We've been asked to bid on a framework for tram and bus operators' workshops, about 120 units a year. Their fitters lift brake discs, compressors and gearboxes by hand or queue for the overhead crane. They want a pillar-mounted balancing arm that one person guides by hand while it carries the weight: 80 kg at 2.75 m from the pillar's centre, and in to 1.1 m. The hook should work from 150 mm above the floor to 1.8 m, at 20 m/min or more with full load, and hold a load for minutes while someone lines it up. It should take no more than 15 N to steer up and down and 50 N to move the full load sideways. Let go of it and it stays put, also when the power fails.

The workshops are indoors and dusty, with 3.5 m of clear height. The floors already have patterns set out for six M20 anchors on a 470 mm circle, and each place has 230 V single phase, 10 A. Some pillars stand near a wall, so nothing behind the pillar may swing out further than 0.8 m from its centre. Most sites want a swing of about 160 degrees with ends they can set themselves; a few want to go all the way round. The floor slabs and their handling gear limit us to 500 kg complete.

As it's a public tender, we have to show compliance with EN 14238 and pass an acceptance test at 125% load on site. They also ask for ten years of spares, so bearings, seals and the like should come out of ordinary catalogues, and their own fitters must be able to change wear parts.

The designer's answer:

## What 80 kg at 2.75 m asks for

With a 6 kg handle and hook, the lifting line carries 86 × 9.81 = 844 N. At 2.805 m, the arm's full stretch, that tilts the pillar with 2.4 kN m. I estimate 1.9 kN m more for the links, so 4.3 kN m in all. The 125% test adds 20 kg, which makes it 4.8 kN m.

Of six anchors on 470 mm, the worst placed then sees 4 × 4.8 / (6 × 0.47) = 6.8 kN, before the machine's weight relieves it.

## Two level links and a rope

Two links on upright axes don't lift anything, so the worker never carries the load. They are 1,420 and 1,385 mm long. At 140° of fold the hook comes in to 960 mm.

An outer link of 1,335 mm would just give the reach, but at 2.75 m the elbow would then stand only 0.083 m off the line of pull. To push the load straight out, the elbow's seals and the rope alone, with 8.5 N m, would ask 8.5 / 0.083 = 102 N. With 50 mm more, the elbow stands 0.28 m off.

| Choice | Taken | Rejected | Why it loses |
|---|---|---|---|
| Lifting | Rope hoist | Parallelogram outer link | For 1.65 m of lift it swings ±37° and loses 0.27 m of reach at both ends |
| Hoist's place | Behind the column | At the tip | Motor and reducer (6.35 kg) add 50 kg m² to what is swung, against 1 |
| Hoist's direction | Across the arm | Along it | It is 740 mm long and would end 960 mm behind the axis; the limit is 800 |
| Slew support | Top bearings and track rollers | Top bearings alone | 0.1 mm of give over their 140 mm is 2 mm at the hook |
| Inner beam | Box 200 × 100 × 4 | IPE 200 | Folded sideways, the load twists it with 1.2 kN m: 0.1° for the box, 3 to 15° for the IPE, depending on how far its ends can warp |

## Column and slew

The column is 325 × 6 tube. At 4.8 kN m its stress is 4.8e6 / 471,000 = 10 MPa away from the cable hole. A 10 mm wall would add 82 kg and endanger the mass limit.

Two tapered roller bearings 30214 on a hollow spindle carry the weight. The seal below them, a stock 100 × 125 × 12, is pressed into the hub and runs on the spindle. It couldn't pass a lower inner ring that was shrunk onto the spindle first; that would take a seal with an uncommon outside lip. So this ring slides on with the arm.

Two nylon rollers, 140 mm across, run on a ring 1.04 m lower, so the tilt reaches them as 4.3 / 1.04 = 4.1 kN. Their pins are eccentric by 3 mm, which sets them to the welded ring.

A plate triangle joins rollers and beam. Its 8 mm cheeks are bolted on, so they add no welds that could pull the finished bearing seats out of line. Each of the 23 bolts runs through a spacer, so those that cross the beam or the upright don't squeeze the box.

Two blocks clamp anywhere on the ring as end stops. As set, they allow 183°; without them the arm turns endlessly, as the supply passes a slip ring.

## Getting the rope past the elbow

A rope beside the elbow's axis folds or opens the arm by itself. With two 90 mm guide wheels fixed to one link, it would pass the axis by 84 mm at full fold: 844 N × 84 mm = 71 N m. I put the wheels on a bar that swivels in the elbow pin. The taut rope turns it through half the fold, and the offset falls to 27.6 mm, or 23 N m.

A phenolic shoe on the 50 mm pin holds against that. Disc springs press it with 3.4 kN; at a friction of 0.33 and 25 mm radius that is 28 N m. A smaller shoe on the painted track, where I count on a friction of only 0.28, gives about 6 N m at the slew.

The elbow turns in two bearings 30210, 218 mm over their outer faces.

## The hoist

The drum has a pitch diameter of 120 mm, 24 times the 5 mm rope, and one layer of groove. The load needs 844 N × 0.06 m = 51 N m. Through a 40:1 reducer at 90% that is 1.4 N m, against the motor's continuous 2.4, so it can hold a load for as long as needed. At 3,000 rpm the rope runs 28 m/min. The drive's current limit holds the drum to 80 N m, or 1.33 kN in the rope. The test load needs 1.04 kN.

A spring brake holds the load without power. A gate riding in the groove guides the rope and trips both working limits. The final limit is independent: a ball on the rope lifts a flap in the tip against a positive-opening switch.

## A handle in line with the load

The grip rolls on two ball bushes and moves 5 mm each way. A sprung washer gives it a firm neutral, which it leaves at 5 N down and 7 N up; full travel takes about 10 N. A load cell above it weighs the load. Handle and hook each swivel on a thrust bearing.

## Materials and processes at 120 a year

| Pieces | Material | Process | What it asks of the shape |
|---|---|---|---|
| Base, ring, cheeks, fork and tip plates | S235 | Laser-cut, mostly welded | Flat parts; play to tubes as rolled |
| Column, beams, upright | S235 | Sawn | Stock sections |
| Hub, elbow barrel | S355 | Turned before welding | Hub's seams 22 mm clear of its seats; 25 mm of wall round the barrel's |
| Spindle, elbow pin | 42CrMo4 | Turned | Steps for bearings and nuts |
| Rollers, rope wheels | PA6 | Turned | Conditioned before the seats are cut |
| Hoist frame | Aluminium A356 | Sand cast, machined | 1° draft, stock on seats |
| Hoist covers | ABS V0 | Injection moulded | One shape for both ends |
| Drum | Steel C45 | Turned | Groove ends run out in a chamfer |
| Handle shells, neck, grip | PA12 | Nylon powder printed | Bosses and seats built in |
| Coupling, clevis | Stainless 304 | Turned, milled | Pinned threads |

Motor, reducer, drive, bearings, seals, slip rings, load cell, rope and hook are bought, and the bearings are catalogue sizes.

## Cables that turn with the arm

The supply rises inside the column and through the spindle's 22.5 mm bore. The signal cable runs inside both beams and hangs in a 490 mm loop under the elbow, of which folding takes up 470. A coiled cable follows the rope to the handle.

## Putting it up and keeping it going

The column is anchored first. The arm is lowered onto the spindle, with the lower bearing and the seal already in its hub, and gets its upper bearing; then the rollers are fitted and set. The outer link and its pin follow. The hoist is reeved under the head before its drum is closed, and then bolted on with four M12 bolts. The handle comes last.

Rollers, drag shoes and guide wheels come off with ordinary tools. A new rope is more work: the electrics and the drum's bearing plate must come off first. That comes of a rope end locked inside the drum, and stays open until the buyer has answered; if it doesn't suit them, gate and bearing plate must be redrawn so that a rope can be reeved with the drum closed.

## Check against the brief

| Target | Verdict |
|---|---|
| 80 kg from 1.1 to 2.75 m | Reach met: 960 to 2,805 mm. For the load, only the column's stress is worked out; the arm's sections, welds and rollers must follow |
| Hook 150 mm to 1.8 m | Met: its seat travels from 25 to 2,025 mm |
| 20 m/min loaded | Met: 28 m/min, motor at 59% of its torque |
| Steering force 15 N | Met by spring rates: about 10 N |
| Sideways force 50 N | Missed: I estimate 45 to 60 N for drawing the full load straight in, and more beyond about 2.55 m, where the links come nearly into line; pushing it straight out at 2.75 m takes about 128 N |
| Stays where it is left | To be tested: rope, lag and sag may open the elbow with 30 N m; shoe and seals should hold 31.5. At the slew, the shoe's 6 N m alone hold only if the column is plumb to 6 / 4,300, or 0.08° |
| Stays up without power | To be tested: the motor's spring brake must hold 51 / 40 = 1.3 N m, and 1.6 at 125% load |
| Clear height 3.5 m | Met: 3.17 m |
| Indoor dust | Not shown: slew and elbow have seals, but the hoist covers' 7 mm slots open onto the electrics. They need filters, and the heat behind those a sum |
| Tail 0.8 m | Met by the hoist: under 0.69 m. Missed by the outer link: with the inner link along the wall, its tip can fold to 1,427 mm behind the pillar's centre. A stop that limits this fold near the slew's ends has yet to be designed |
| Swing of 160°, or endless | Met: 183°, or endless without blocks |
| Anchors, 230 V 10 A | Met: six 22 mm holes on 470; about 900 W |
| 500 kg | To be weighed: estimated at 400 kg, though a tally of the outlines comes nearer 460 |
| EN 14238, 125% test | To be tested; the drive has the force, but the elbow's drag falls short, with 31.5 N m against 35, so the brakes described below must come first. The standard's risk assessment, strength proofs and the stop circuit's reliability are also still to be worked out |
| Spares and site repair | Partly met: bearings and seals are catalogue sizes and the shoes unscrew, but the slew bearings and their seal need the arm lifted off, and the rope is slow to change. Ten years' supply of motor, drive, slip rings and load cell has yet to be agreed with their makers. Before release, the buyer must be asked whether lifting off the arm and opening the hoist suit their fitters |

The elbow is the weak spot. Its drag has a margin of only 5%, and more drag would make the sideways force worse. The shoe's screw lets each site set it to its usual load. With 31.5 N m against 30 it is unsure whether 80 kg will drift, and the test load asks 30 + 196 × 0.0276 = 35 N m of the elbow.

Before release, spring-applied brakes at elbow and slew, released while the handle's sensor sees a hand, must replace both shoes; at 2.5 m, where the elbow stands 0.64 m off the line of pull, this also spares the hand 28 / 0.64 = 44 N. At 2.75 m it stands 0.28 m off. To push the load straight out there, the shoe's 28 N m, the seals' 3.5 N m and the rope, then 5 mm inside the axis, with 844 × 0.005 = 4.2 N m ask 35.7 / 0.28 = 128 N; without the shoe it is 7.7 / 0.28 = 28 N. The brakes' torque, at the elbow more than the test load's 35 N m, their seats on both axes and their wiring have still to be worked out, and the model has the shoes in their place. Drift, and the sideways force out to 2.75 m, are then to be measured.

design.py (build123d, millimetres) builds the pieces and their assembly, and ends with product, the parts list, where each made piece names the folder of its shop programs. Its other words: bodies: what moves as one, the first standing still; joins: how the copies of a body hold; joints: a tree, each at 0 in the pose drawn; stops: copies that meet at the end of a range; couples: gears, screws, belts and cables; followers: pushed along until they touch; springs: their two ends; cables: drawn only; order: each copy with the way it comes from, and how far; show: about six seconds of the product at work; stands: false if it is held, hung or bolted down; mounted: what a wall, door or bench holds; pushed: stays until it is moved on; carries: the load of its use; yearly: how many are made in a year; spec: the ratings, loads, sizes and flows of such a product; drives: what moves each axis; tools: tool points with their payload; unit: two parts of one bought reducer or screw. Part 1 of 5:

FILE: design.py
"""Pillar-mounted folding-arm servo balancer: 80 kg at 2.75 m, with a rope hoist and an inline handle."""

from math import cos, hypot, pi, radians, sin, tan

from build123d import *


UP, DOWN, AHEAD, BACK, LEFT, RIGHT = (0, 0, 1), (0, 0, -1), (1, 0, 0), (-1, 0, 0), (0, 1, 0), (0, -1, 0)
SIDES = (-1, 1)
PITCH = {3: 0.5, 4: 0.7, 5: 0.8, 6: 1, 8: 1.25, 10: 1.5, 12: 1.75, 16: 2, 20: 2.5}  # ISO 261 coarse threads
CLEAR = {3: 3.4, 4: 4.5, 5: 5.5, 6: 6.6, 8: 9, 12: 13, 16: 17.5, 20: 22}  # ISO 273 clearance holes
CIRCLIPS = {25: (23.9, 1.2)}  # DIN 471 by shaft: groove and thickness
E_CLIPS = {9: (18.5, 1.1, 7.6), 12: (23, 1.3, 10.4)}  # DIN 6799 by groove: outside, thickness and gap
WELD_GAP, TUBE_GAP = 0.05, 1.5  # play at a weld: to a turned face, and to a tube as rolled
NIB_W, NIB_COUNT = 8, 6  # they centre a ring across that gap, and are filed to suit the tube
CUP_FIT, PLASTIC_FIT = 0.07, 0.09  # interference of a bearing's cup or a bronze bush, and of a pin in acetal
NYLON_FIT = 0.24  # of a bearing in nylon, which has taken up its moisture before it is turned
EDGE_BREAK = 0.3  # the open edges of the large plates and of the hoist's frame are chamfered so much before they are coated


def polar(radius, angle):
    return radius * cos(radians(angle)), radius * sin(radians(angle))


def circle_of(diameter, count, first=0):
    return [polar(diameter / 2, first + k * 360 / count) for k in range(count)]


# Axes
ELBOW_X, ROPE_X = 1420, 1385  # column to elbow, elbow to rope
FOLD, FOLD_LIMIT = 127, 140
LIFT_UP, LIFT_DOWN = 310, 1690
ROPE_D, ROPE_Z = 5, 3070
PAYLOAD = 80

# Column
BASE_D, BASE_T, BASE_BORE = 570, 20, 300
ANCHOR_CIRCLE, ANCHOR_COUNT, ANCHOR_ANGLE, ANCHOR_L = 470, 6, 18, 90
ANCHORS = circle_of(ANCHOR_CIRCLE, ANCHOR_COUNT, ANCHOR_ANGLE)
GUSSET_W, GUSSET_H, GUSSET_T, GUSSET_TIP, GUSSET_R = 100, 165, 12, 10, 420
GUSSET_ANGLES = [ANCHOR_ANGLE + (k + 0.5) * 360 / ANCHOR_COUNT for k in range(ANCHOR_COUNT)]
COLUMN_D, COLUMN_TOP = 325, 2725
COLUMN_WALL = 6
CAP_D, CAP_T = 346, 20
CAP_SEAT_D, CAP_SEAT = 156, 1
COLUMN_L = COLUMN_TOP - CAP_T - BASE_T
INLET_Z, INLET_D = 135, 20
TRACK_D, TRACK_T, TRACK_Z = 390, 25, 1790
TRACK_MID = TRACK_Z + TRACK_T / 2
BLOCK_ANGLES, BLOCK_IN, BLOCK_OUT, BLOCK_W, BLOCK_UP, BLOCK_DOWN = (128, 89), 172, 235, 60, 78, 57
BLOCK_SCREWS, BLOCK_SCREW_L = [(184, side * 16) for side in SIDES], 55
JAW_PLAY, JAW_UNDER = 0.5, 2  # at the ring's rim, and under it: its plate is as rolled, up to 1.3 over size (EN 10029), and painted
KEEPER_IN, KEEPER_OUT, KEEPER_DEPTH = 179, 191, 3  # the groove under the ring, in which the blocks' screws stand

# Slew bearing, heights from the column cap
SLEW_BEARING = (70, 125, 26.25, 24, 21)  # ISO 355 tapered roller bearing 30214: bore, outside, width, cone, cup
SLEW_SEAL = (100, 125, 12)
SPINDLE_FLANGE_D, SPINDLE_FLANGE_T, SPINDLE_PILOT, SPINDLE_BORE = 150, 16, 12, 22.5
SPINDLE_SHOULDER, SPINDLE_NUT_Z, SPINDLE_TOP = 50, 190, 208
SPINDLE_SCREWS = circle_of(120, 6)
SLEW_NUT, SPINDLE_STUD = (65, 2, 85, 15), (25.5, 0)  # lock nut KMK 13: thread, pitch, outside, width
HUB_D, HUB_BORE, HUB_Z = 148, 112, 34
HUB_STUD, TORQUE_PIN, TORQUE_PIN_IN = (0, 69), (-69, 0), 12
HUB_RING_T, HUB_RING_ZS = 8, (98, 134)  # their seams stay 22 from the bearings' seats

# Head
HEAD_D, HEAD_WALL, HEAD_GAP, HEAD_L = 245, 6, 8, 296
HEAD_TOP = COLUMN_TOP + HEAD_GAP + HEAD_L
LID_T, LID_RING_BORE = 6, 190
LID_SCREWS = circle_of(211, 4, 45)
SLIP_D, SLIP_H = 80, 80
OUTLET_Z, OUTLET_D = 2975, 20

# Inner link, heights from the middle of its beam
BEAM_Z, BEAM_H, BEAM_W, BEAM_WALL, BOX_R = 2880, 200, 100, 4, 8
BEAM_FROM, BEAM_TO = 114, ELBOW_X - 54
BEAM_GLANDS = (489, 1253)
CHEEK_T, CHEEK_BACK, CHEEK_FRONT, CHEEK_TOP, CHEEK_UNDER = 8, 170, 987, 107, -115
CHEEK_TAB, CHEEK_HEEL, CHEEK_FOOT, CHEEK_KNEE = -225, -696, -968, 448
EAR_XS, EAR_TOP, EAR_W = (280, 826), 142, 44
WINDOW_D, WINDOW_XS = 108, (536, 800)
UPRIGHT_X, UPRIGHT_W, UPRIGHT_WALL = 288, 120, 3
STRUT_ANGLE, STRUT_W, STRUT_X = 53, 164, 345
STRUT_FIRST, STRUT_PITCH, STRUT_GAUGE, STRUT_HOLE_D = 263, 205, 43, 55


def on_strut(along, across=0):
    """A point of the triangle's strut, from its foot and its middle line."""
    (ax, ay), (bx, by) = polar(along, STRUT_ANGLE), polar(STRUT_W / 2 + across, STRUT_ANGLE + 90)
    return STRUT_X + ax + bx, CHEEK_FOOT + ay + by


STRUT_HOLES = [on_strut(STRUT_FIRST + (k + 0.5) * STRUT_PITCH) for k in range(3)]
BEAM_BOLTS = [(x, z) for x in (202, 386, 930) for z in (60, -75)]
UPRIGHT_BOLTS = [(UPRIGHT_X, z) for z in (-180, -749, -837, -925)]
SPACER_BOLTS = [*((x, 120) for x in EAR_XS), *((x, -135) for x in (386, 812, 920)),
                *(on_strut(STRUT_FIRST + k * STRUT_PITCH, side * STRUT_GAUGE) for k in range(4) for side in SIDES)]
CHEEK_BOLTS = BEAM_BOLTS + UPRIGHT_BOLTS + SPACER_BOLTS
CHEEK_Y = BEAM_W / 2 + CHEEK_T
SPACER_D, SPACER_WALL, SPACER_HOLE = 20, 3, 20.2  # each bolt has a spacer, through beam and upright too, so that it clamps solid steel
STOP_X, STOP_Z, STOP_H, STOP_FACE, STOP_ALONG = 1012, 2895, 80, 60, 302
STOP_RIB_X, STOP_RIB_H, STOP_RIB_T = 1096, 105, 8
BUFFER_D, BUFFER_L = 50, 45  # screwed into the hole in the wedge's face
STUB_Z, STUB_W, STUB_WALL = 2955, 100, 4
MOUNT_W, MOUNT_H, MOUNT_T = 176, 116, 12
MOUNT_BOLTS = [(a * 70, b * 35) for a in SIDES for b in SIDES]

# Foot and rollers
FOOT_Z, FOOT_T, FOOT_BACK, FOOT_FRONT, FOOT_W, FOOT_THROAT = 1865, 20, 120, 360, 610, 175
UPRIGHT_L = BEAM_Z - BEAM_H / 2 - FOOT_Z - FOOT_T
ROLLER_D, ROLLER_H, ROLLER_Z, ROLLER_ANGLE = 140, 72, 1777, 41.5
ROLLERS = [polar((TRACK_D + ROLLER_D) / 2, side * ROLLER_ANGLE) for side in SIDES]
ROLLER_BEARING, ROLLER_SEATS = (25, 52, 15), (10, 40)  # ISO 15 bearing 6205
ROLLER_PIN_L = FOOT_Z - ROLLER_Z - ROLLER_SEATS[0]
ROLLER_THROW, ROLLER_COLLAR = 3, (56, 50, 14)  # the pin's eccentricity; its collar's diameter, flats and height
ROLLER_SCREWS = [(x + polar(ROLLER_THROW, side * (ROLLER_ANGLE - 90))[0], y + polar(ROLLER_THROW, side * (ROLLER_ANGLE - 90))[1]) for side, (x, y) in zip(SIDES, ROLLERS)]
DRAG_X, DRAG_L, DRAG_W, DRAG_BORE_L = 205, 50, 70, 32
DRAG_BLOCK_SCREWS = [(10, side * 20) for side in SIDES]
SHOE_BORE, SHOE_D, SHOE_L, DRAG_PAD_T = 20.5, 20.3, 30, 3
DRAG_SPRINGS = (20, 10.2, 7.2)  # DIN 2093 C20 discs as set: 110 N, and 6 N m on the track
BUMPER_ANGLE, BUMPER_R, BUMPER_W, BUMPER_L, BUMPER_BACK = 69, 205, 54, 32, 3  # let into the foot plate's rear edge, it meets a block flat at that angle from the arm
BUMPER_SCREWS, BUMPER_ROOM = (-10, 14), 10

# Elbow
BARREL_D, BARREL_BORE, BARREL_L, BARREL_Z = 140, 82, 244, 2890
BARREL_WAIST, BARREL_WAIST_L, WAIST_SEAL = 53, 40, (50, 80, 8)  # the shoe's dry room, sealed off from both bearings' grease
ELBOW_BEARING = (50, 90, 21.75, 20, 17)  # ISO 355 tapered roller bearing 30210
ELBOW_SEAL, ELBOW_SPAN = (65, 90, 10), 218
ELBOW_NUT = (45, 1.5, 62, 13)  # lock nut KMK 9
FORK_PLAY = 0.4  # of the lower sleeve: the welding jig holds the fork's two bores in line to 0.2
PIN_HEAD_D, PIN_HEAD_T, PIN_SCREWS = 80, 6, circle_of(65, 2)
DRAG_FLAT, DRAG_PLATE_W, DRAG_PLATE_H, DRAG_PLATE_T, DRAG_SCREWS = 66, 44, 96, 10, (-33, 33)
ELBOW_SHOE_BORE, ELBOW_SHOE_PLAY, ELBOW_SHOE_L, ELBOW_PAD_T = 32, 0.06, 20, 5
ELBOW_SPRINGS = (31.5, 16.3, 14)  # DIN 2093 A31.5 discs as set: 3.4 kN, and 28 N m on the pin
ELBOW_CAP_D, ELBOW_CAP_H, ELBOW_FLANGE_D, ELBOW_FLANGE_T = 105, 52, 135, 6
ELBOW_CAP_SCREWS = circle_of(120, 4, 45)
GUIDE_PITCH_D, GUIDE_D, GUIDE_W, GUIDE_Y = 90, 100, 24, 51
GUIDE_AXLES, CARRIER_W, CARRIER_T, STRAP_T = [(0, side * GUIDE_Y) for side in SIDES], 46, 12, 8
GUIDE_BEARING, GUIDE_SPACER, WHEEL_WEB = (12, 32, 10), (17, 12.2), 3  # ISO 15 bearing 6201, one each side of the web
GUIDE_HALF = GUIDE_BEARING[2] + 1.5 * WHEEL_WEB
PIVOT_D, PIVOT_SPIGOT, PIVOT_BUSH_D, PIVOT_FLANGE_D, PIVOT_L = 32, 24, 38, 46, 40
GROOVE_FLARE, GUIDE_FLARE = 20, 25  # of each flank of a rope wheel's groove; the guide wheels' lets the rope's stop pass between them

# Outer link, heights from the middle of its beam
OUTER_Z, OUTER_H, OUTER_W, OUTER_WALL, OUTER_FROM, OUTER_TO = 2925, 160, 100, 4, 160, 1228
OUTER_GLANDS = (423, 1170)
FORK_T, FORK_R, FORK_W, FORK_OVER, FORK_UNDER, FORK_TOP_L, FORK_BOTTOM_L = 20, 80, 128, 90, -160, 378, 320
FORK_CORNER, FORK_SHOULDER = 35, 85
FORK_DRAIN, FORK_DRAIN_D = (200, 0), 5
FORK_TOP, FORK_BOTTOM = OUTER_Z + FORK_OVER + FORK_T, OUTER_Z + FORK_UNDER - FORK_T
UPPER_SLEEVE_L = OUTER_Z + FORK_OVER - BARREL_Z - ELBOW_SPAN / 2
LOWER_SLEEVE_L = BARREL_Z - ELBOW_SPAN / 2 - FORK_BOTTOM + 2
PIN_L = FORK_TOP - FORK_BOTTOM + 17
PIVOT_FLANGE_T = ROPE_Z - GUIDE_HALF - CARRIER_T - FORK_TOP - PIN_HEAD_T
ROOT_T, ROOT_FROM, ROOT_KNEE, ROOT_TO = 6, 155, 305, 372
ROOT_GROMMET, ROOT_GROMMET_D = (205, -140), 20  # the signal cable crosses the fork here, out of the sweep of the inner beam and its gland
TIP_T, TIP_FROM, TIP_CREST, TIP_CHIN, TIP_TO, TIP_UNDER, TIP_TOP = 5, 1138, 1303, 1320, 1427, 10, 178
SHEAVE_PITCH_D, SHEAVE_D, SHEAVE_W = 100, 110, 30
SHEAVE_BEARING, SHEAVE_SPACER = (20, 42, 12), (27, 21)  # ISO 15 bearing 6004
SHEAVE_HALF = SHEAVE_BEARING[2] + WHEEL_WEB / 2
SHEAVE_PLAY = 0.3  # between each spacer and its welded, painted cheek, until the axle's screws draw it shut
SHEAVE_X, SHEAVE_Z = ROPE_X - SHEAVE_PITCH_D / 2, ROPE_Z - SHEAVE_PITCH_D / 2
AXLE_L, AXLE_CAP_D, AXLE_CAP_T, AXLE_CAP_RECESS = OUTER_W + 2 * TIP_T - 1, 44, 5, (32, 1.5)
NOSE_SCREWS = [(side * 12, 90) for side in SIDES]
GUARD_W, GUARD_GAP, GUARD_T, GUARD_FROM, GUARD_TO, GUARD_FOOT = 40, 2, 14, -16, 100, 32  # the guard's arc is in degrees above the level
GUARD_X = TIP_TO - TIP_T - SHEAVE_X
HANGER_D, HANGER_T, HANGER_BORE = 112, 6, 62
HANGER_Z = OUTER_Z + TIP_UNDER - HANGER_T
COIL_D, COIL_WIRE, COIL_TURNS, CLIP_SCREW_R = 100, 7.5, 24.7, 38
TIP_CLIP, ANGLE_PLUG = (1340, 160), (20, 0, 38)  # the signal cable's clip; where the coil leaves its plug
LOOP_CLIP = (1410, 17)  # on both cheeks, for the coil's first turn

# Final limit, in the tip. A ball on the rope meets the bush 50 above the upper limit, and lifts the flap against a switch.
BUSH_D, BUSH_BORE, BUSH_L, BUSH_LIP, BUSH_SCREWS = 56, 28, 10, 2, [(0, side * 22) for side in SIDES]
FLAP_X, FLAP_BACK, FLAP_FRONT, FLAP_W, FLAP_T, FLAP_LIFT = 1250, 8, 166, 92, 12, 15  # its hinge, its ends from there; the lift is in degrees
FLAP_Z, FLAP_REACH = OUTER_Z + TIP_UNDER + FLAP_T / 2, ROPE_X - FLAP_X
FLAP_WINDOW, FLAP_EARS, FLAP_PIN_D, FLAP_PIN_L = (90, SHEAVE_W + 4), OUTER_W - 1, 6, 20
FLAP_SPRING = (2.8, 20, 17)  # wire, outside and a hook's length; it keeps the flap down while a slanting rope bears on the bush
FLAP_CROSS_X, FLAP_CROSS_L = 60, 80  # the spring's pin across the flap's window, from the hinge
BEAM_CROSS, BEAM_CROSS_D = (OUTER_TO - 12, -65), 8  # its pin across the beam's end, shut in by the cheeks
HOOKED_FROM, HOOKED_TO = Vector(BEAM_CROSS[0], 0, OUTER_Z + BEAM_CROSS[1]), Vector(FLAP_X + FLAP_CROSS_X, 0, FLAP_Z)
FLAP_SPRING_L = (HOOKED_TO - HOOKED_FROM).length + (BEAM_CROSS_D + FLAP_PIN_D) / 2
FINAL_AT, FINAL_L, FINAL_TRAVEL = (18, 30), 42, 6  # the switch, from the hinge
SHELF_W, SHELF_T, SHELF_EDGE = 30, 6, FINAL_AT[0] + 15
SHELF_Z = FLAP_Z + SHELF_EDGE * tan(radians(FLAP_LIFT)) + FLAP_T / 2 / cos(radians(FLAP_LIFT))  # the lifted flap meets its edge
BALL_D, BALL_Z, BRANCH_X, BRANCH_L = 36, 233, 1060, 50  # the ball's height above the neck; the signal cable's branch to the switch

# Hoist, from the middle of its frame
HOIST_X, HOIST_Z = -396, 2992
FRAME_HALF, FRAME_DRAFT = 95, 1
FRAME_OUT = [(-177, 117), (-109, 177), (114, 177), (178, 110)]  # upper half of the outline, from the back
FRAME_IN = [(-166, 111), (-104, 167), (108, 167), (157, 104)]
MOTOR_ROOM = [(-157, 104), *FRAME_IN[1:]]
FRAME_FRONT, FRAME_BACK, FRAME_SEAT = 176, -175, 176
FRAME_POCKET = (64, 150, 5)
PORT_D, PORT_BORE, PORT_Z, PORT_END = 116, 102, 88, 201
WEB_IN, WEB_OUT, WEB_STOCK, WEB_FILLET = 48, 58, 2, 4  # the web that carries the drive
WEB_SEATS = ((-80, 140, -60, 100), (-140, 100, -62, 100))
WEB_WINDOWS, WEB_WINDOW_D = [(-50, -110), (50, -110)], 50
REAR_LID_W, REAR_LID_H, REAR_LID_T, REAR_WINDOW = 110, 200, 3, (68, 170)
REAR_RIM = (132, 220, 4)
ANCHOR_PORT_D = 16  # under the rear lid, for the rope's anchor
REAR_SCREWS = [(side * 42, z) for side in SIDES for z in (-82, 0, 82)]
SUPPLY_GLAND, SIGNAL_GLAND, GLAND_SEAT_D = (-80, -15), (-66, 46), 30
COVER_L, COVER_WALL, COVER_DRAFT, COVER_BLEND = 275, 3, 1, 9
COVER_FILLET, SCOOP_RIM = COVER_WALL / 2, 3  # in every inside corner, and on the scoops' rims
LUG_IN, LUG_BOND, LUG_W, LUG_SEAT, LUG_PLAY = 16, 36, 16, 168.5, 0.3
COVER_SECTION = [(-169, 113), (-105, 170), (110, 170), (160, 105), (169, 0)]
COVER_PAD, COVER_PAD_H, COVER_PAD_L, COVER_BROW, COVER_BROW_Z = (-72, 95), 177, 178, 135, 252
COVER_SCREW_XS, COVER_SCREW_IN = (-40, 60), 8
SCOOP_R, SCOOP_DEPTH, SCOOP_FROM = 60, 4, 6  # shallow and long, so that it draws
END_SCOOP, END_SCOOP_R, END_SCOOP_DEPTH, END_SCOOP_FROM = (142, 123), 40, 10, 202  # in the two corners beyond the vents
VENT_COUNT, VENT_PITCH, VENT_FIRST, VENT_W = 10, 17, 32, 7
VENT_ROWS = [(52, 66, 148), (124, 30, 118)]  # above and below the ridge: height, length and inner end of the slots

# Drive
DRUM_PITCH_D, DRUM_D, DRUM_BORE, DRUM_LEAD, DRUM_GROOVE, DRUM_GROOVE_D = 120, 119, 100, 6, 2, 5.3
DRUM_Z = ROPE_Z - DRUM_PITCH_D / 2 - HOIST_Z
DRUM_FROM, DRUM_TO, DRUM_NECK_D, DRUM_END, DRUM_FLOOR = -33, 39, 112, -48, -14
DRUM_CHAMFER = DRUM_GROOVE + 0.5  # at both ends, to below the groove's root, so that its ridge runs out blunt
DRUM_BEARING, DRUM_ANCHOR = (35, 62, 14), (44, -39)  # ISO 15 bearing 6007; radius and station of the rope's anchor
ROPE_STOP, ROPE_STOP_X = (10, ROPE_D, 12), 4  # the sleeve swaged on the rope's end, and its seat
ROPE_SEAT_D, ROPE_SLOT, ROPE_PLUG_X = 10.2, 6, ROPE_STOP_X - ROPE_STOP[2]
ROPE_THREAD_X = ROPE_PLUG_X + 4  # so that the plug clamps the stop before its thread runs out
SHAFT_D, SHAFT_END, SHAFT_THREAD, KEY_W, KEY_TOP = 20, -50, 16, 6, 12.8  # DIN 6885 key 6 x 6; DIN 332 centre hole with M6
RATIO, MOTOR_NM, MOTOR_RPM, EFFICIENCY = 40, 2.4, 3000, 0.9
DRUM_NM = 80  # the servo drive limits the motor's current to this: 1.33 kN in the rope, 1.6 times load and handle
REDUCER_D, REDUCER_NOSE, REDUCER_FLANGE, REDUCER_FLANGE_T = 80, -10, 110, 12
REDUCER_SCREWS = [(a * 46, b * 46) for a in SIDES for b in SIDES]
CLAMP_D, CLAMP_SCREW = 38, (14, 4, 85)
MOTOR_Y, MOTOR_W, MOTOR_L, MOTOR_SCREWS = 100, 80, 178, circle_of(90, 4, 45)  # 80 flange, 70 pilot, 90 circle, 19 shaft
PLATE_Y, PLATE_T = -50, 16
DRUM_BEARING_Y, DRUM_WASHER = PLATE_Y - (PLATE_T + DRUM_BEARING[2]) / 2, (42, CLEAR[6], 4)  # the bearing floats in the plate, 1 each way
ROD_D, ROD_SUNK, ROD_PILOT_D, ROD_PILOT_L, ROD_STUD = 12, 4, 8, 8, 20
ROD_L = WEB_IN - PLATE_Y + ROD_SUNK
RAILS = [(86, side * 26) for side in SIDES]
RODS = [polar((DRUM_PITCH_D + ROPE_D + ROD_D) / 2 + 1, angle) for angle in (100, 195, 290)]  # 1 off the rope, which they keep in its groove
GATE_Y, GATE_W, GATE_BACK, GATE_FRONT, GATE_UNDER, GATE_TOP = 12, 30, 63, 100, -60, 78
GATE_EYES = [(DRUM_PITCH_D / 2 + 7, ROPE_STOP[0] + 1), (DRUM_PITCH_D / 2, ROPE_D + 2)]  # height and diameter: a keyhole, whose wide end passes the rope's stop
FOLLOWER_Y, FOLLOWER_D, FOLLOWER_L = 3 * DRUM_LEAD, 8, 22
FOLLOWER_X = DRUM_D / 2 - DRUM_GROOVE + 0.1
ROPE_Y = FOLLOWER_Y - 1.25 * DRUM_LEAD
TRIP, TRIP_L, SENSOR_L, SENSOR_GAP = (73, -12), 40, 45, 1.7  # close to the follower, where the gate's play hardly moves it
GATE_PER_MM = DRUM_LEAD / (pi * DRUM_PITCH_D)
UPPER_SENSOR_Y = GATE_Y + TRIP_L / 2 + LIFT_UP * GATE_PER_MM + SENSOR_GAP
LOWER_SENSOR_Y = GATE_Y - TRIP_L / 2 - LIFT_DOWN * GATE_PER_MM - SENSOR_GAP
SLACK_AT, SLACK_SCREWS = (127, 42), (-10, 10)

# Electrics. Each unit: x, z, width, height, depth
POST_L, POST_STUD, CHASSIS_T, CHASSIS_SIZE = 35, 12, 6, (270, 236)
POSTS = [(62.5, 60), (62.5, -60), (-48, -23), (8, 62)]  # from the drum's axis; no unit covers their screws
CHASSIS_Y = PLATE_Y - PLATE_T - POST_L - CHASSIS_T
BREAKER, FILTER, CONTACTOR = (-95, -55, 36, 70, 70), (-42, -60, 45, 60, 35), (18, -60, 45, 60, 70)
SUPPLY, DRIVE, RESISTOR = (35, 52, 35, 96, 100), (100, 0, 55, 160, 150), (-112, 20, 40, 120, 22)
EAR_T, EAR_OUT = 3, 7
EARTH_STUD, SUPPLY_STUD, LID_STUD, EARTH_LUG_L = (60, -102), (-72, -108), (65, 0), 16
BOARD_T, BOARD_POST = 1.6, 10
CONTROL_AT, CONTROL_SIZE = (-64, 58), (124, 104)
CONTROL_HOLES = [(a * 56, b * 46) for a in SIDES for b in SIDES]
CONTROL_SOCKETS = {"supply": (40, 44), "handle": (14, 44), "slack": (-12, 44), "lower": (-44, -44), "upper": (-31, -44),
                   "brake": (-6, -44), "contactor": (8, -44), "drive": (34, -44)}
PLUG_FROM, PEAR_TO, PLUG_D = (-205, -112, 2778), (-72, -166, 2887), 58

# Handle, from the coil's seat
HANDLE_Z, NECK_YAW, HOUSING_YAW, HOOK_YAW = 2323, -171, -62, -82
NECK_TOP_D, NECK_D, NECK_L, NECK_WALL, NECK_BOLT_Z = 98, 108, 102, 3, -18
NECK_INLET_ANGLE, NECK_INLET_Z, NECK_CLIP_ANGLE, CLIP_LEAD = 122, -58, 50, 12
NECK_INLET_FROM, NECK_INLET_TO, NECK_SCREW_R = 47, 52.5, 43
STEM_D, STEM_HEAD_D, STEM_HEAD_L, EYE_D, EYE_DEPTH = 20, 36, 42, 14, 32
EYE_SLEEVE = (12, 8.2, 20)  # outside, bore and length; it keeps the bolt's preload off the neck
CUP_D, CUP_BORE, CUP_TOP, CUP_ROOF, CUP_END, CUP_FLANGE_D, CUP_FLANGE_Z = 64, 38, -96, -114, -142, 92, -107
CUP_SCREWS, CELL_SCREWS, CUP_PIN, LEAD_HOLE = circle_of(80, 4, 45), circle_of(51, 4, 45), (0, 23), (0, -39)
SWIVEL_BEARING, HOOK_BEARING, SWIVEL_BUSH_D = (20, 35, 10), (17, 30, 9), 24  # ISO 104 thrust bearings 51104 and 51103
NUT_D, NUT_H, NUT_FLATS, NUT_PIN_D, NUT_PIN_DOWN = 30, 12, 27, 3, 7  # the nuts under both thrust bearings
CELL_H, RING_SCREW_Z = 24, -50
SHELL_X, SHELL_WALL = 4, 3
UPPER_SHELL = [(-103, 116, 108, 50), (-130, 131, 124, 50), (-161, 146, 134, 48)]  # height, length, width, corner
BAND = [(-161, 152, 138, 50), (-190, 160, 144, 50), (-222, 154, 138, 50)]
LOWER_SHELL = [(-222, 148, 134, 48), (-236, 132, 122, 48), (-247, 98, 94, 44)]
SHELL_SCREWS, SHELL_SCREW_Z = [(SHELL_X + a * 42, b * 38) for a in SIDES for b in SIDES], -233
STOP_BUTTON_X, STOP_BUTTON_Z, AIR_PORT_Y, PORT_DEPTH = 72, -135, 63, 11.5
STOP_SEAT_D, STOP_SEAT_T = 32, 10  # inside, a pad backs this seat with a full wall all round
BEZEL_X, BEZEL_Z, BEZEL, DISPLAY = 86, -192, (96, 42), (40, 22)
KEYS = [(a * 34, BEZEL_Z + b * 10) for a in SIDES for b in SIDES]
FLOOR_Z = -242
HANDLE_BOARD_AT, HANDLE_BOARD_Z, HANDLE_BOARD_SIZE = (46.5, 0), -226, (46, 60)
HANDLE_BOARD_HOLES = [(0, side * 25) for side in SIDES]
HANDLE_SOCKETS = {"ring": (-13, -25), "cell": (-12, 25), "stop": (12, -25), "panel": (13.3, 25), "grip": (-17, 8), "hand": (-17, -8)}
COLLAR_D, COLLAR_BORE, COLLAR_L, COLLAR_SCREWS, HAND_SENSOR = 80, 48, 25, circle_of(64, 3, 0), polar(32, -60)
MAIN_D, MAIN_TOP, MAIN_STUD, GRIP_PIN_Z, GRIP_CLIP_Z = 20, CUP_END - CELL_H, 28, -300, -430
SLEEVE_D, SLEEVE_BORE, SLEEVE_TOP, SLEEVE_END, SLEEVE_COLLAR_D, SLEEVE_COLLAR_T, GRIP_TRAVEL = 33, 24, -198, -402, 70, 4, 5
BALL_BUSH, BALL_BUSH_ZS = (28, MAIN_D + 0.03, 30), (SLEEVE_TOP - 30, SLEEVE_END + GRIP_TRAVEL + 1)  # linear ball bush KH2030
CENTRING_T = 2
# Wire, outside, fitted and free length. The lower spring holds the centring washer against the shaft's shoulder with 12 N, and the grip
# lies on that washer with 7: it leaves its neutral at 5 N down and 7 N up, and gives full speed at under 10.
UPPER_SPRING, LOWER_SPRING = (1.5, 24.5, MAIN_TOP - SLEEVE_TOP, 37.5), (1.3, 22, SLEEVE_END - CENTRING_T - GRIP_CLIP_Z, 56)
ACTIVE_COILS, GRIP_SLOT = 8, (2 * GRIP_TRAVEL - 0.2, 5.2)
POT_AT = (-31, 0)
POT_SCREWS = [(POT_AT[0], side * 14) for side in SIDES]
GRIP_D, GRIP_TOP, GRIP_END, GRIP_FLANGE_D, GRIP_FLANGE_T = 46, -260, -428, 74, 15
GRIP_WAIST_D, GRIP_WAISTS, GRIP_RIB_PITCH, GRIP_RIBS = 42, (-290, -402), 8, 12
GRIP_BELLY, GRIP_SCREW_R = sum(GRIP_WAISTS) / 2, GRIP_D / 2 - 0.5  # its two screws
COUPLING_D, COUPLING_TOP, COUPLING_ROOF, COUPLING_END, COUPLING_THREAD = 66, -435, -444, -478, 42
CLEVIS_D, CLEVIS_END, CLEVIS_SLOT, CLEVIS_ROOT, HOOK_PIN_Z = 46, -513, 16, -483, -499
CLEVIS_TOP, CLEVIS_RECESS = -464, (32, 2.5)
CLEVIS_FLATS, CLEVIS_PIN_Z, HOOK_PIN_D = 40, -471, 12
STEM_SHOULDER, MAIN_SHOULDER = CUP_ROOF - SWIVEL_BEARING[2], COUPLING_ROOF - HOOK_BEARING[2]
HOOK_DROP, HOOK_R, HOOK_BAR = 90, 28, 18


def placed(point, way=UP, across=None):
    """A place whose z points along way."""
    return Plane(point, x_dir=across, z_dir=way).location


def standing(y, z=0, x=0):
    """The place of an upright plate whose thickness runs from y to the right."""
    return placed((x, y, z), RIGHT, AHEAD)


ARM = Location((ELBOW_X, 0, 0), (0, 0, -FOLD))
CARRIER = Location((ELBOW_X, 0, ROPE_Z), (0, 0, -FOLD / 2))
HOIST = Location((HOIST_X, 0, HOIST_Z))
DRUM = HOIST * Location((0, 0, DRUM_Z))
TIP_X, TIP_Y = ELBOW_X + ROPE_X * cos(radians(FOLD)), -ROPE_X * sin(radians(FOLD))
NECK, HOUSING, HOOK = (Location((TIP_X, TIP_Y, HANDLE_Z), (0, 0, yaw)) for yaw in (NECK_YAW, HOUSING_YAW, HOOK_YAW))
BUMPER = Rot(0, 0, BUMPER_ANGLE) * placed((BUMPER_R, -BLOCK_W / 2 - BUMPER_L, FOOT_T / 2), LEFT, AHEAD)  # the left one's seat, on the foot plate
BUMPERS = [Rot(180, 0, 0) * Pos(0, 0, -FOOT_T) * BUMPER, BUMPER]
MOUNT_X = HOIST_X + FRAME_FRONT
COIL_L = HANGER_Z - HANDLE_Z
COIL_YAW = NECK_YAW + NECK_CLIP_ANGLE + CLIP_LEAD
HANGER_YAW = COIL_YAW - 360 * COIL_TURNS + CLIP_LEAD
PLUG = placed(Vector(PLUG_FROM), Vector(PEAR_TO) - Vector(PLUG_FROM))
PLUG_L = round((Vector(PEAR_TO) - Vector(PLUG_FROM)).length)


def on_buffer(along):
    """A point of the left fold stop's face, at that distance along the folded outer link."""
    (ax, ay), (bx, by) = polar(along, FOLD_LIMIT), polar(OUTER_W / 2 + ROOT_T + BUFFER_L, FOLD_LIMIT + 90)
    return ELBOW_X + ax + bx, ay + by


# Sketches and features that many pieces share

def outline(points, plane=Plane.XY, corner=fillet):
    """A sketch through the points; a third number rounds that corner."""
    if sum(a[0] * b[1] - a[1] * b[0] for a, b in zip(points, points[1:] + points[:1])) < 0:
        points = points[::-1]
    with BuildSketch(plane) as sketch:
        Polygon(*(p[:2] for p in points), align=None)
        for x, y, size in (p for p in points if len(p) > 2):
            corner(sketch.vertices().sort_by_distance((x, y, 0))[0], size)
    return sketch.sketch


def half_section(*points):
    """The half section (radius, height) of a round piece; a third number chamfers that corner."""
    return outline(list(points), Plane.XZ, chamfer)


def both_halves(points):
    return [*points, *((x, -y, *rest) for x, y, *rest in points[::-1] if y)]


def rounded_box(width, height, radius, plane=Plane.XY, wall=0):
    with BuildSketch(plane) as sketch:
        RectangleRounded(width, height, radius)
        if wall:
            RectangleRounded(width - 2 * wall, height - 2 * wall, radius - wall, mode=Mode.SUBTRACT)
    return sketch.sketch


def hexagon(flats, z=0):
    with BuildSketch(Plane.XY.offset(z)) as sketch:
        RegularPolygon(flats / 2, 6, major_radius=False)
    return sketch.sketch


def boss(point, way, diameter, length, mode=Mode.ADD):
    with Locations(placed(point, way)):
        Cylinder(diameter / 2, length, align=(Align.CENTER, Align.CENTER, Align.MIN), mode=mode)


def block(x0, x1, y0, y1, z0, z1, mode=Mode.ADD):
    with Locations(((x0 + x1) / 2, (y0 + y1) / 2, (z0 + z1) / 2)):
        Box(abs(x1 - x0), abs(y1 - y0), abs(z1 - z0), mode=mode)


def hole(point, way, diameter, depth, drill_point=False):
    tip = diameter / 2 / tan(radians(59)) * drill_point
    section = half_section((0, 0), (diameter / 2, 0), (diameter / 2, depth), (0, depth + tip))
    place = placed(point, way)
    revolve(place * section, Axis(point, way), mode=Mode.SUBTRACT)


def holes(points, z, diameter, depth, way=UP):
    for x, y in points:
        hole((x, y, z), way, diameter, depth)


def blind_thread(point, way, size, depth):
    """A tapped hole whose core hole runs three pitches deeper."""
    hole(point, way, round(size - PITCH[size] + 0.001, 1), depth + 3 * PITCH[size], True)
    hole(point, way, size, depth)


def countersink(point, way, size):
    """The seat of an ISO 10642 head, open 3 mm above it."""
    rim = 1.12 * size + 0.1
    section = half_section((0, -3), (rim + 3, -3), (0, rim))
    revolve(placed(point, way) * section, Axis(point, way), mode=Mode.SUBTRACT)


def ring(outside, bore, length, edge=0):
    with BuildPart() as part:
        corners = [(bore / 2, 0), (outside / 2, 0), (outside / 2, length), (bore / 2, length)]
        revolve(half_section(*((*c, edge) if edge else c for c in corners)), Axis.Z)
    return part.part


def nibs(tube, way, height):
    """The nibs of a ring that is welded round a tube (way 1) or into it (-1)."""
    with BuildSketch() as sketch:
        with PolarLocations(tube / 2, NIB_COUNT, 15):
            Rectangle(4 * TUBE_GAP, NIB_W)
        Circle(tube / 2 + way * WELD_GAP, mode=Mode.SUBTRACT if way > 0 else Mode.INTERSECT)
    with BuildPart() as part:
        extrude(sketch.sketch, height)
    return part.part


# Column

def make_base_plate():
    with BuildPart() as part:
        boss((0, 0, 0), UP, BASE_D, BASE_T)
        hole((0, 0, 0), UP, BASE_BORE, BASE_T)
        holes(ANCHORS, 0, CLEAR[20], BASE_T)
    return part.part


def make_gusset():
    with BuildPart() as part:
        with BuildSketch():
            with BuildLine():
                Polyline((GUSSET_TIP, GUSSET_H), (0, GUSSET_H), (0, GUSSET_TIP), (GUSSET_TIP, 0), (GUSSET_W, 0), (GUSSET_W, GUSSET_TIP))
                RadiusArc((GUSSET_W, GUSSET_TIP), (GUSSET_TIP, GUSSET_H), GUSSET_R)
            make_face()
        extrude(amount=GUSSET_T, dir=UP)
    return part.part


def make_column_tube():
    with BuildPart() as part:
        add(ring(COLUMN_D, COLUMN_D - 2 * COLUMN_WALL, COLUMN_L))
        hole((0, -COLUMN_D / 2, INLET_Z - BASE_T), LEFT, INLET_D, 2 * COLUMN_WALL)
    return part.part


def make_track_ring():
    with BuildPart() as part:
        add(ring(TRACK_D, COLUMN_D + 2 * TUBE_GAP, TRACK_T))
        add(nibs(COLUMN_D, 1, TRACK_T))
        add(ring(2 * KEEPER_OUT, 2 * KEEPER_IN, KEEPER_DEPTH), mode=Mode.SUBTRACT)
    return part.part


def make_column_cap():
    with BuildPart() as part:
        boss((0, 0, 0), UP, CAP_D, CAP_T)
        hole((0, 0, 0), UP, SLEW_BEARING[0], CAP_T)  # pilot and seat for the spindle
        hole((0, 0, CAP_T), DOWN, CAP_SEAT_D, CAP_SEAT)
        holes(SPINDLE_SCREWS, 0, 12, CAP_T)
    return part.part


def make_stop_block():
    """Its jaw slips over the track ring, and two locked screws draw it tight; their tips, in the ring's groove, keep it on even if they slacken."""
    jaw, root = TRACK_T / 2, TRACK_D / 2 + JAW_PLAY
    with BuildPart() as part:
        section = [(BLOCK_IN, BLOCK_UP), (BLOCK_OUT, BLOCK_UP), (BLOCK_OUT, -BLOCK_DOWN), (BLOCK_IN, -BLOCK_DOWN),
                   (BLOCK_IN, -jaw - JAW_UNDER), (root, -jaw - JAW_UNDER), (root, jaw), (BLOCK_IN, jaw)]
        extrude(outline(section, Plane.XZ), BLOCK_W / 2, both=True)
        holes(BLOCK_SCREWS, -BLOCK_DOWN, 10, BLOCK_DOWN)
    return part.part


def make_spindle():
    """Hollow, for the supply cable. Both bearings slide on; the lower one comes with the hub, behind its seal."""
    sliding, waist = (SLEW_BEARING[0] / 2 + more for more in (-0.01, -0.5))
    bore, thread, pilot, land, relief = SPINDLE_BORE / 2, SLEW_NUT[0] / 2, SLEW_BEARING[0] / 2 - 0.03, SLEW_SEAL[0] / 2, SPINDLE_NUT_Z - 4
    lower, upper = SPINDLE_SHOULDER + SLEW_BEARING[2], SPINDLE_NUT_Z - SLEW_BEARING[2]
    with BuildPart() as part:
        revolve(half_section(
            (bore, -SPINDLE_PILOT), (pilot, -SPINDLE_PILOT, 1), (pilot, -CAP_SEAT), (SPINDLE_FLANGE_D / 2, -CAP_SEAT, 0.5),
            (SPINDLE_FLANGE_D / 2, SPINDLE_FLANGE_T, 0.5), (land, SPINDLE_FLANGE_T), (land, SPINDLE_SHOULDER, 3),
            (sliding, SPINDLE_SHOULDER), (sliding, lower), (waist, lower + 2), (waist, upper), (sliding, upper), (sliding, relief - 1, 1),
            (thread - 1.5, relief - 1), (thread - 1.5, relief + 3), (thread, relief + 3), (thread, SPINDLE_TOP, 1.5), (bore, SPINDLE_TOP)), Axis.Z)
        hole((0, 0, SPINDLE_TOP), DOWN, 24, 20)
        holes(SPINDLE_SCREWS, SPINDLE_FLANGE_T, CLEAR[12], SPINDLE_FLANGE_T + CAP_SEAT, DOWN)
        blind_thread((*SPINDLE_STUD, SPINDLE_TOP), DOWN, 4, 10)
    return part.part


# Head and inner link

def make_head_shell():
    with BuildPart() as part:
        add(ring(HEAD_D, HEAD_D - 2 * HEAD_WALL, HEAD_L))
        hole((0, -HEAD_D / 2, OUTLET_Z - COLUMN_TOP - HEAD_GAP), LEFT, OUTLET_D, 2 * HEAD_WALL)
    return part.part


def make_hub():
    """Seats for the two slew bearings."""
    length, seat = SPINDLE_NUT_Z - HUB_Z, (SLEW_BEARING[1] - CUP_FIT) / 2
    lower, upper = SPINDLE_SHOULDER + SLEW_BEARING[2] - HUB_Z, length - SLEW_BEARING[2]
    with BuildPart() as part:
        revolve(half_section((seat, 0, 1), (HUB_D / 2, 0, 1), (HUB_D / 2, length, 1), (seat, length, 1),
                             (seat, upper), (HUB_BORE / 2, upper), (HUB_BORE / 2, lower), (seat, lower)), Axis.Z)
        hole((*TORQUE_PIN, length), DOWN, 6, TORQUE_PIN_IN + 1, True)
        blind_thread((*HUB_STUD, length), DOWN, 4, 10)
    return part.part


def head_ring(bore):
    tube = HEAD_D - 2 * HEAD_WALL
    with BuildPart() as part:
        add(ring(tube - 2 * TUBE_GAP, bore, HUB_RING_T))
        add(nibs(tube, -1, HUB_RING_T))
    return part.part


def make_hub_ring():
    return head_ring(HUB_D + 2 * WELD_GAP)


def make_lid_ring():
    with BuildPart() as part:
        add(head_ring(LID_RING_BORE))
        holes(LID_SCREWS, 0, 6, HUB_RING_T)
    return part.part


def make_head_lid():
    with BuildPart() as part:
        boss((0, 0, 0), UP, HEAD_D, LID_T)
        holes(LID_SCREWS, 0, CLEAR[6], LID_T)
        holes([LID_STUD], 0, 4, LID_T)
    return part.part


def make_inner_beam():
    """Both ends are coped, to the head and to the elbow barrel."""
    with BuildPart() as part:
        extrude(rounded_box(BEAM_W, BEAM_H, BOX_R, Plane.YZ.offset(BEAM_FROM), BEAM_WALL), BEAM_TO - BEAM_FROM)
        holes([(0, 0)], -BEAM_H / 2, HEAD_D, BEAM_H)
        holes([(ELBOW_X, 0)], -BEAM_H / 2, BARREL_D, BEAM_H)
        for x, z in BEAM_BOLTS:
            hole((x, -BEAM_W / 2, z), LEFT, SPACER_HOLE, BEAM_W)
        holes([(x, 0) for x in BEAM_GLANDS], -BEAM_H / 2, 25, BEAM_WALL)
    return part.part


def make_hoist_stub():
    with BuildPart() as part:
        extrude(rounded_box(STUB_W, STUB_W, BOX_R, Plane.YZ.offset(BEAM_FROM), STUB_WALL), -MOUNT_X - MOUNT_T - BEAM_FROM)
        holes([(0, 0)], -STUB_W / 2, HEAD_D, STUB_W)
    return part.part


def make_hoist_plate():
    with BuildPart() as part:
        extrude(rounded_box(MOUNT_W, MOUNT_H, 8), MOUNT_T)
        holes(MOUNT_BOLTS + [(0, 0)], 0, CLEAR[12], MOUNT_T)  # the middle hole vents the stub
    return part.part


def make_cheek():
    slope, back = tan(radians(STRUT_ANGLE)), UPRIGHT_X - UPRIGHT_W / 2 + 3
    ears = [p for x in EAR_XS for p in ((x - EAR_W / 2, CHEEK_TOP), (x - EAR_W / 2 + 5, EAR_TOP, 8), (x + EAR_W / 2 - 5, EAR_TOP, 8), (x + EAR_W / 2, CHEEK_TOP))]
    with BuildPart() as part:
        extrude(outline([
            (CHEEK_BACK, CHEEK_TOP), *ears, (CHEEK_FRONT, CHEEK_TOP), (CHEEK_FRONT, CHEEK_FOOT + (CHEEK_FRONT - STRUT_X) * slope),
            (STRUT_X, CHEEK_FOOT), (back, CHEEK_FOOT), (back, CHEEK_HEEL), (STRUT_X, CHEEK_HEEL, 5),
            (STRUT_X + (CHEEK_UNDER - CHEEK_HEEL) / slope, CHEEK_UNDER, 18), (CHEEK_KNEE, CHEEK_UNDER, 5), (STRUT_X, CHEEK_TAB),
            (back, CHEEK_TAB), (back, CHEEK_UNDER, 25), (CHEEK_BACK, CHEEK_UNDER)]), CHEEK_T)
        holes([(x, 0) for x in WINDOW_XS], 0, WINDOW_D, CHEEK_T)
        holes(STRUT_HOLES, 0, STRUT_HOLE_D, CHEEK_T)
        holes(CHEEK_BOLTS, 0, CLEAR[12], CHEEK_T)
    return part.part


def make_cheek_spacer():
    return ring(SPACER_D, SPACER_D - 2 * SPACER_WALL, BEAM_W)


def make_upright():
    with BuildPart() as part:
        extrude(rounded_box(UPRIGHT_W, BEAM_W, BOX_R, wall=UPRIGHT_WALL), UPRIGHT_L)
        for _, z in UPRIGHT_BOLTS:
            hole((0, -BEAM_W / 2, BEAM_Z + z - FOOT_Z - FOOT_T), LEFT, SPACER_HOLE, BEAM_W)
    return part.part


def make_foot_plate():
    with BuildPart() as part:
        extrude(outline(both_halves([(FOOT_BACK, FOOT_W / 2, 15), (270, FOOT_W / 2, 15), (FOOT_FRONT, 190, 15)])), FOOT_T)
        holes([(0, 0)], 0, 2 * FOOT_THROAT, FOOT_T)
        holes(ROLLER_SCREWS, 0, CLEAR[16], FOOT_T)
        for x, y in ROLLER_SCREWS:
            countersink((x, y, FOOT_T), DOWN, 16)
        holes([(DRAG_X + x, y) for x, y in DRAG_BLOCK_SCREWS], 0, CLEAR[8], FOOT_T)
        for seat in BUMPERS:
            with Locations(seat):
                Box(BUMPER_W + 2 * BUMPER_ROOM, FOOT_T, 2 * BUMPER_L, align=(Align.CENTER, Align.CENTER, Align.MIN), mode=Mode.SUBTRACT)
            for x in BUMPER_SCREWS:
                blind_thread(tuple((seat * Pos(x, 0, 0)).position), tuple(-seat.z_axis.direction), 6, 15)
    return part.part


def make_drag_block():
    """Guides the shoe that drags on the track ring, and unscrews for a new one."""
    with BuildPart() as part:
        block(0, DRAG_L, -DRAG_W / 2, DRAG_W / 2, ROLLER_Z - TRACK_MID, FOOT_Z - TRACK_MID)
        hole((0, 0, 0), AHEAD, SHOE_BORE, DRAG_BORE_L)
        hole((0, 0, 0), AHEAD, 12, DRAG_L)
        for x, y in DRAG_BLOCK_SCREWS:
            blind_thread((x, y, FOOT_Z - TRACK_MID), DOWN, 8, 14)
    return part.part


def make_drag_shoe():
    with BuildPart() as part:
        revolve(half_section((0, 0), (SHOE_D / 2, 0, 1), (SHOE_D / 2, SHOE_L, 0.5), (0, SHOE_L)), Axis.Z)
    return part.part


def make_drag_pad():
    """Between the drag screw and its disc springs."""
    with BuildPart() as part:
        boss((0, 0, 0), UP, DRAG_SPRINGS[0], DRAG_PAD_T)
    return part.part


def make_roller():
    seat, web, (lower, upper) = (ROLLER_BEARING[1] - NYLON_FIT) / 2, 23, (ROLLER_SEATS[0] + ROLLER_BEARING[2], ROLLER_SEATS[1])
    with BuildPart() as part:
        revolve(half_section((seat, 0, 1), (ROLLER_D / 2, 0, 2), (ROLLER_D / 2, ROLLER_H, 2), (seat, ROLLER_H, 1),
                             (seat, upper), (web, upper), (web, lower), (seat, lower)), Axis.Z)
    return part.part

def make_roller_pin():
    """An eccentric: turned by its flats, it sets the roller against the track, and its screw then clamps it under the foot plate."""
    shank, groove, width = ROLLER_BEARING[0] / 2 - 0.005, CIRCLIPS[25][0] / 2, CIRCLIPS[25][1] + 0.15
    shoulder, (collar, flats, height) = ROLLER_SEATS[1] - ROLLER_SEATS[0] + ROLLER_BEARING[2], ROLLER_COLLAR
    with BuildPart() as part:
        revolve(half_section((0, -5), (shank, -5, 1), (shank, -width), (groove, -width), (groove, 0), (shank, 0), (shank, shoulder), (16, shoulder),
                             (16, ROLLER_PIN_L - height), (collar / 2, ROLLER_PIN_L - height, 1), (collar / 2, ROLLER_PIN_L, 0.5), (0, ROLLER_PIN_L)), Axis.Z)
        for side in SIDES:
            block(-collar, collar, side * flats / 2, side * collar, ROLLER_PIN_L - height, ROLLER_PIN_L, Mode.SUBTRACT)
        blind_thread((ROLLER_THROW, 0, ROLLER_PIN_L), DOWN, 16, 24)
    return part.part


def make_roller_spacer():
    return ring(32, ROLLER_BEARING[0] + 1, ROLLER_SEATS[1] - ROLLER_SEATS[0] - ROLLER_BEARING[2])


def make_fold_stop():
    """A wedge whose face lies parallel to the folded outer link."""
    near, far = on_buffer(STOP_ALONG - STOP_FACE / 2), on_buffer(STOP_ALONG + STOP_FACE / 2)
    corners = [(STOP_X, BEAM_W / 2), (near[0], BEAM_W / 2), near, far]
    with BuildPart() as part:
        extrude(outline([(x - STOP_X, y - BEAM_W / 2) for x, y in corners]), STOP_H)
        x, y = on_buffer(STOP_ALONG)
        blind_thread((x - STOP_X, y - BEAM_W / 2, STOP_H / 2), (*polar(1, FOLD_LIMIT + 90), 0), 10, 18)
    return part.part


def make_stop_rib():
    with BuildPart() as part:
        extrude(outline([(0, 0), (70, 0), (70, -8), (8, -STOP_RIB_H), (0, -STOP_RIB_H)]), STOP_RIB_T)
    return part.part


# Elbow and outer link

def make_elbow_barrel():
    end, seat, shoulder = BARREL_L / 2, (ELBOW_BEARING[1] - CUP_FIT) / 2, ELBOW_SPAN / 2 - ELBOW_BEARING[2]
    waist, seal, width = BARREL_WAIST_L / 2, (WAIST_SEAL[1] - CUP_FIT) / 2, WAIST_SEAL[2]
    with BuildPart() as part:
        revolve(half_section(*both_halves([(BARREL_WAIST / 2, waist), (seal, waist), (seal, waist + width), (BARREL_BORE / 2, waist + width + 3),
                                           (BARREL_BORE / 2, shoulder), (seat, shoulder), (seat, end, 1), (BARREL_D / 2, end, 1)])), Axis.Z)
        block(DRAG_FLAT, BARREL_D, -BARREL_D / 2, BARREL_D / 2, -DRAG_PLATE_H / 2 - 2, DRAG_PLATE_H / 2 + 2, Mode.SUBTRACT)
        hole((DRAG_FLAT, 0, 0), BACK, ELBOW_SHOE_BORE, DRAG_FLAT - 15)
        for z in DRAG_SCREWS:
            blind_thread((DRAG_FLAT, 0, z), BACK, 8, 13)
    return part.part


def make_elbow_shoe():
    """Hollowed to the pin, so that it bears all over from new."""
    radius, pin = (ELBOW_SHOE_BORE - ELBOW_SHOE_PLAY) / 2, ELBOW_BEARING[0] / 2
    with BuildPart() as part:
        revolve(half_section((0, -10), (radius, -10), (radius, ELBOW_SHOE_L, 0.5), (0, ELBOW_SHOE_L)), Axis.Z)
        boss((-pin, 0, -pin), AHEAD, 2 * pin, 2 * pin, Mode.SUBTRACT)
        split(bisect_by=Plane.XY.offset(-5))
    return part.part


def make_elbow_pad():
    """Between the drag screw and its disc springs."""
    with BuildPart() as part:
        boss((0, 0, 0), UP, ELBOW_SPRINGS[0], ELBOW_PAD_T)
    return part.part


def make_drag_plate():
    with BuildPart() as part:
        extrude(rounded_box(DRAG_PLATE_H, DRAG_PLATE_W, 14), DRAG_PLATE_T)
        holes([(x, 0) for x in DRAG_SCREWS], 0, CLEAR[8], DRAG_PLATE_T)
        holes([(0, 0)], 0, 12, DRAG_PLATE_T)
    return part.part


def make_elbow_pin():
    """The rope carrier swivels in its head."""
    shank, thread, neck = ELBOW_BEARING[0] / 2 - 0.005, ELBOW_NUT[0] / 2, -PIN_L + 20
    with BuildPart() as part:
        revolve(half_section((0, PIN_HEAD_T), (PIN_HEAD_D / 2, PIN_HEAD_T, 1), (PIN_HEAD_D / 2, 0), (shank, 0), (shank, neck, 1),
                             (thread - 1.2, neck), (thread - 1.2, neck - 4), (thread, neck - 4), (thread, -PIN_L, 1.2), (0, -PIN_L)), Axis.Z)
        hole((0, 0, PIN_HEAD_T), DOWN, PIVOT_BUSH_D, PIVOT_L + 2)
        holes(PIN_SCREWS, 0, CLEAR[5], PIN_HEAD_T)
        for x, y in PIN_SCREWS:
            countersink((x, y, PIN_HEAD_T), DOWN, 5)
    return part.part


def make_upper_sleeve():
    """The seal's land, between fork and bearing."""
    return ring(ELBOW_SEAL[0], ELBOW_BEARING[0] + 0.05, UPPER_SLEEVE_L, 0.8)


def make_lower_sleeve():
    """Slides in the lower fork plate, so that the nut sets the bearings' preload."""
    return ring(ELBOW_SEAL[0] - 0.05, ELBOW_BEARING[0] + 0.05, LOWER_SLEEVE_L, 0.8)


def make_elbow_cap():
    wall, radius = 5, ELBOW_CAP_D / 2
    with BuildPart() as part:
        revolve(half_section((radius - wall, 0, 0.5), (ELBOW_FLANGE_D / 2, 0), (ELBOW_FLANGE_D / 2, ELBOW_FLANGE_T, 0.5), (radius, ELBOW_FLANGE_T),
                             (radius, ELBOW_CAP_H, 2), (0, ELBOW_CAP_H), (0, ELBOW_CAP_H - 12), (radius - wall, ELBOW_CAP_H - 12)), Axis.Z)
        holes(ELBOW_CAP_SCREWS, 0, CLEAR[6], ELBOW_FLANGE_T)
    return part.part


def fork_outline(length):
    return outline(both_halves([(-FORK_R, FORK_R, FORK_CORNER), (FORK_SHOULDER, FORK_R), (ROOT_FROM, FORK_W / 2), (length, FORK_W / 2)]))


def make_upper_fork_plate():
    with BuildPart() as part:
        extrude(fork_outline(FORK_TOP_L), FORK_T, dir=UP)
        holes([(0, 0)], 0, ELBOW_BEARING[0], FORK_T)
        holes(PIN_SCREWS, 0, 4.2, FORK_T)
        holes(PIN_SCREWS, FORK_T, 5, 11, DOWN)
    return part.part


def make_lower_fork_plate():
    with BuildPart() as part:
        extrude(fork_outline(FORK_BOTTOM_L), FORK_T, dir=UP)
        holes([(0, 0)], 0, ELBOW_SEAL[0] + FORK_PLAY, FORK_T)
        holes(ELBOW_CAP_SCREWS, 0, 6, FORK_T)
        holes([FORK_DRAIN], 0, FORK_DRAIN_D, FORK_T)
    return part.part
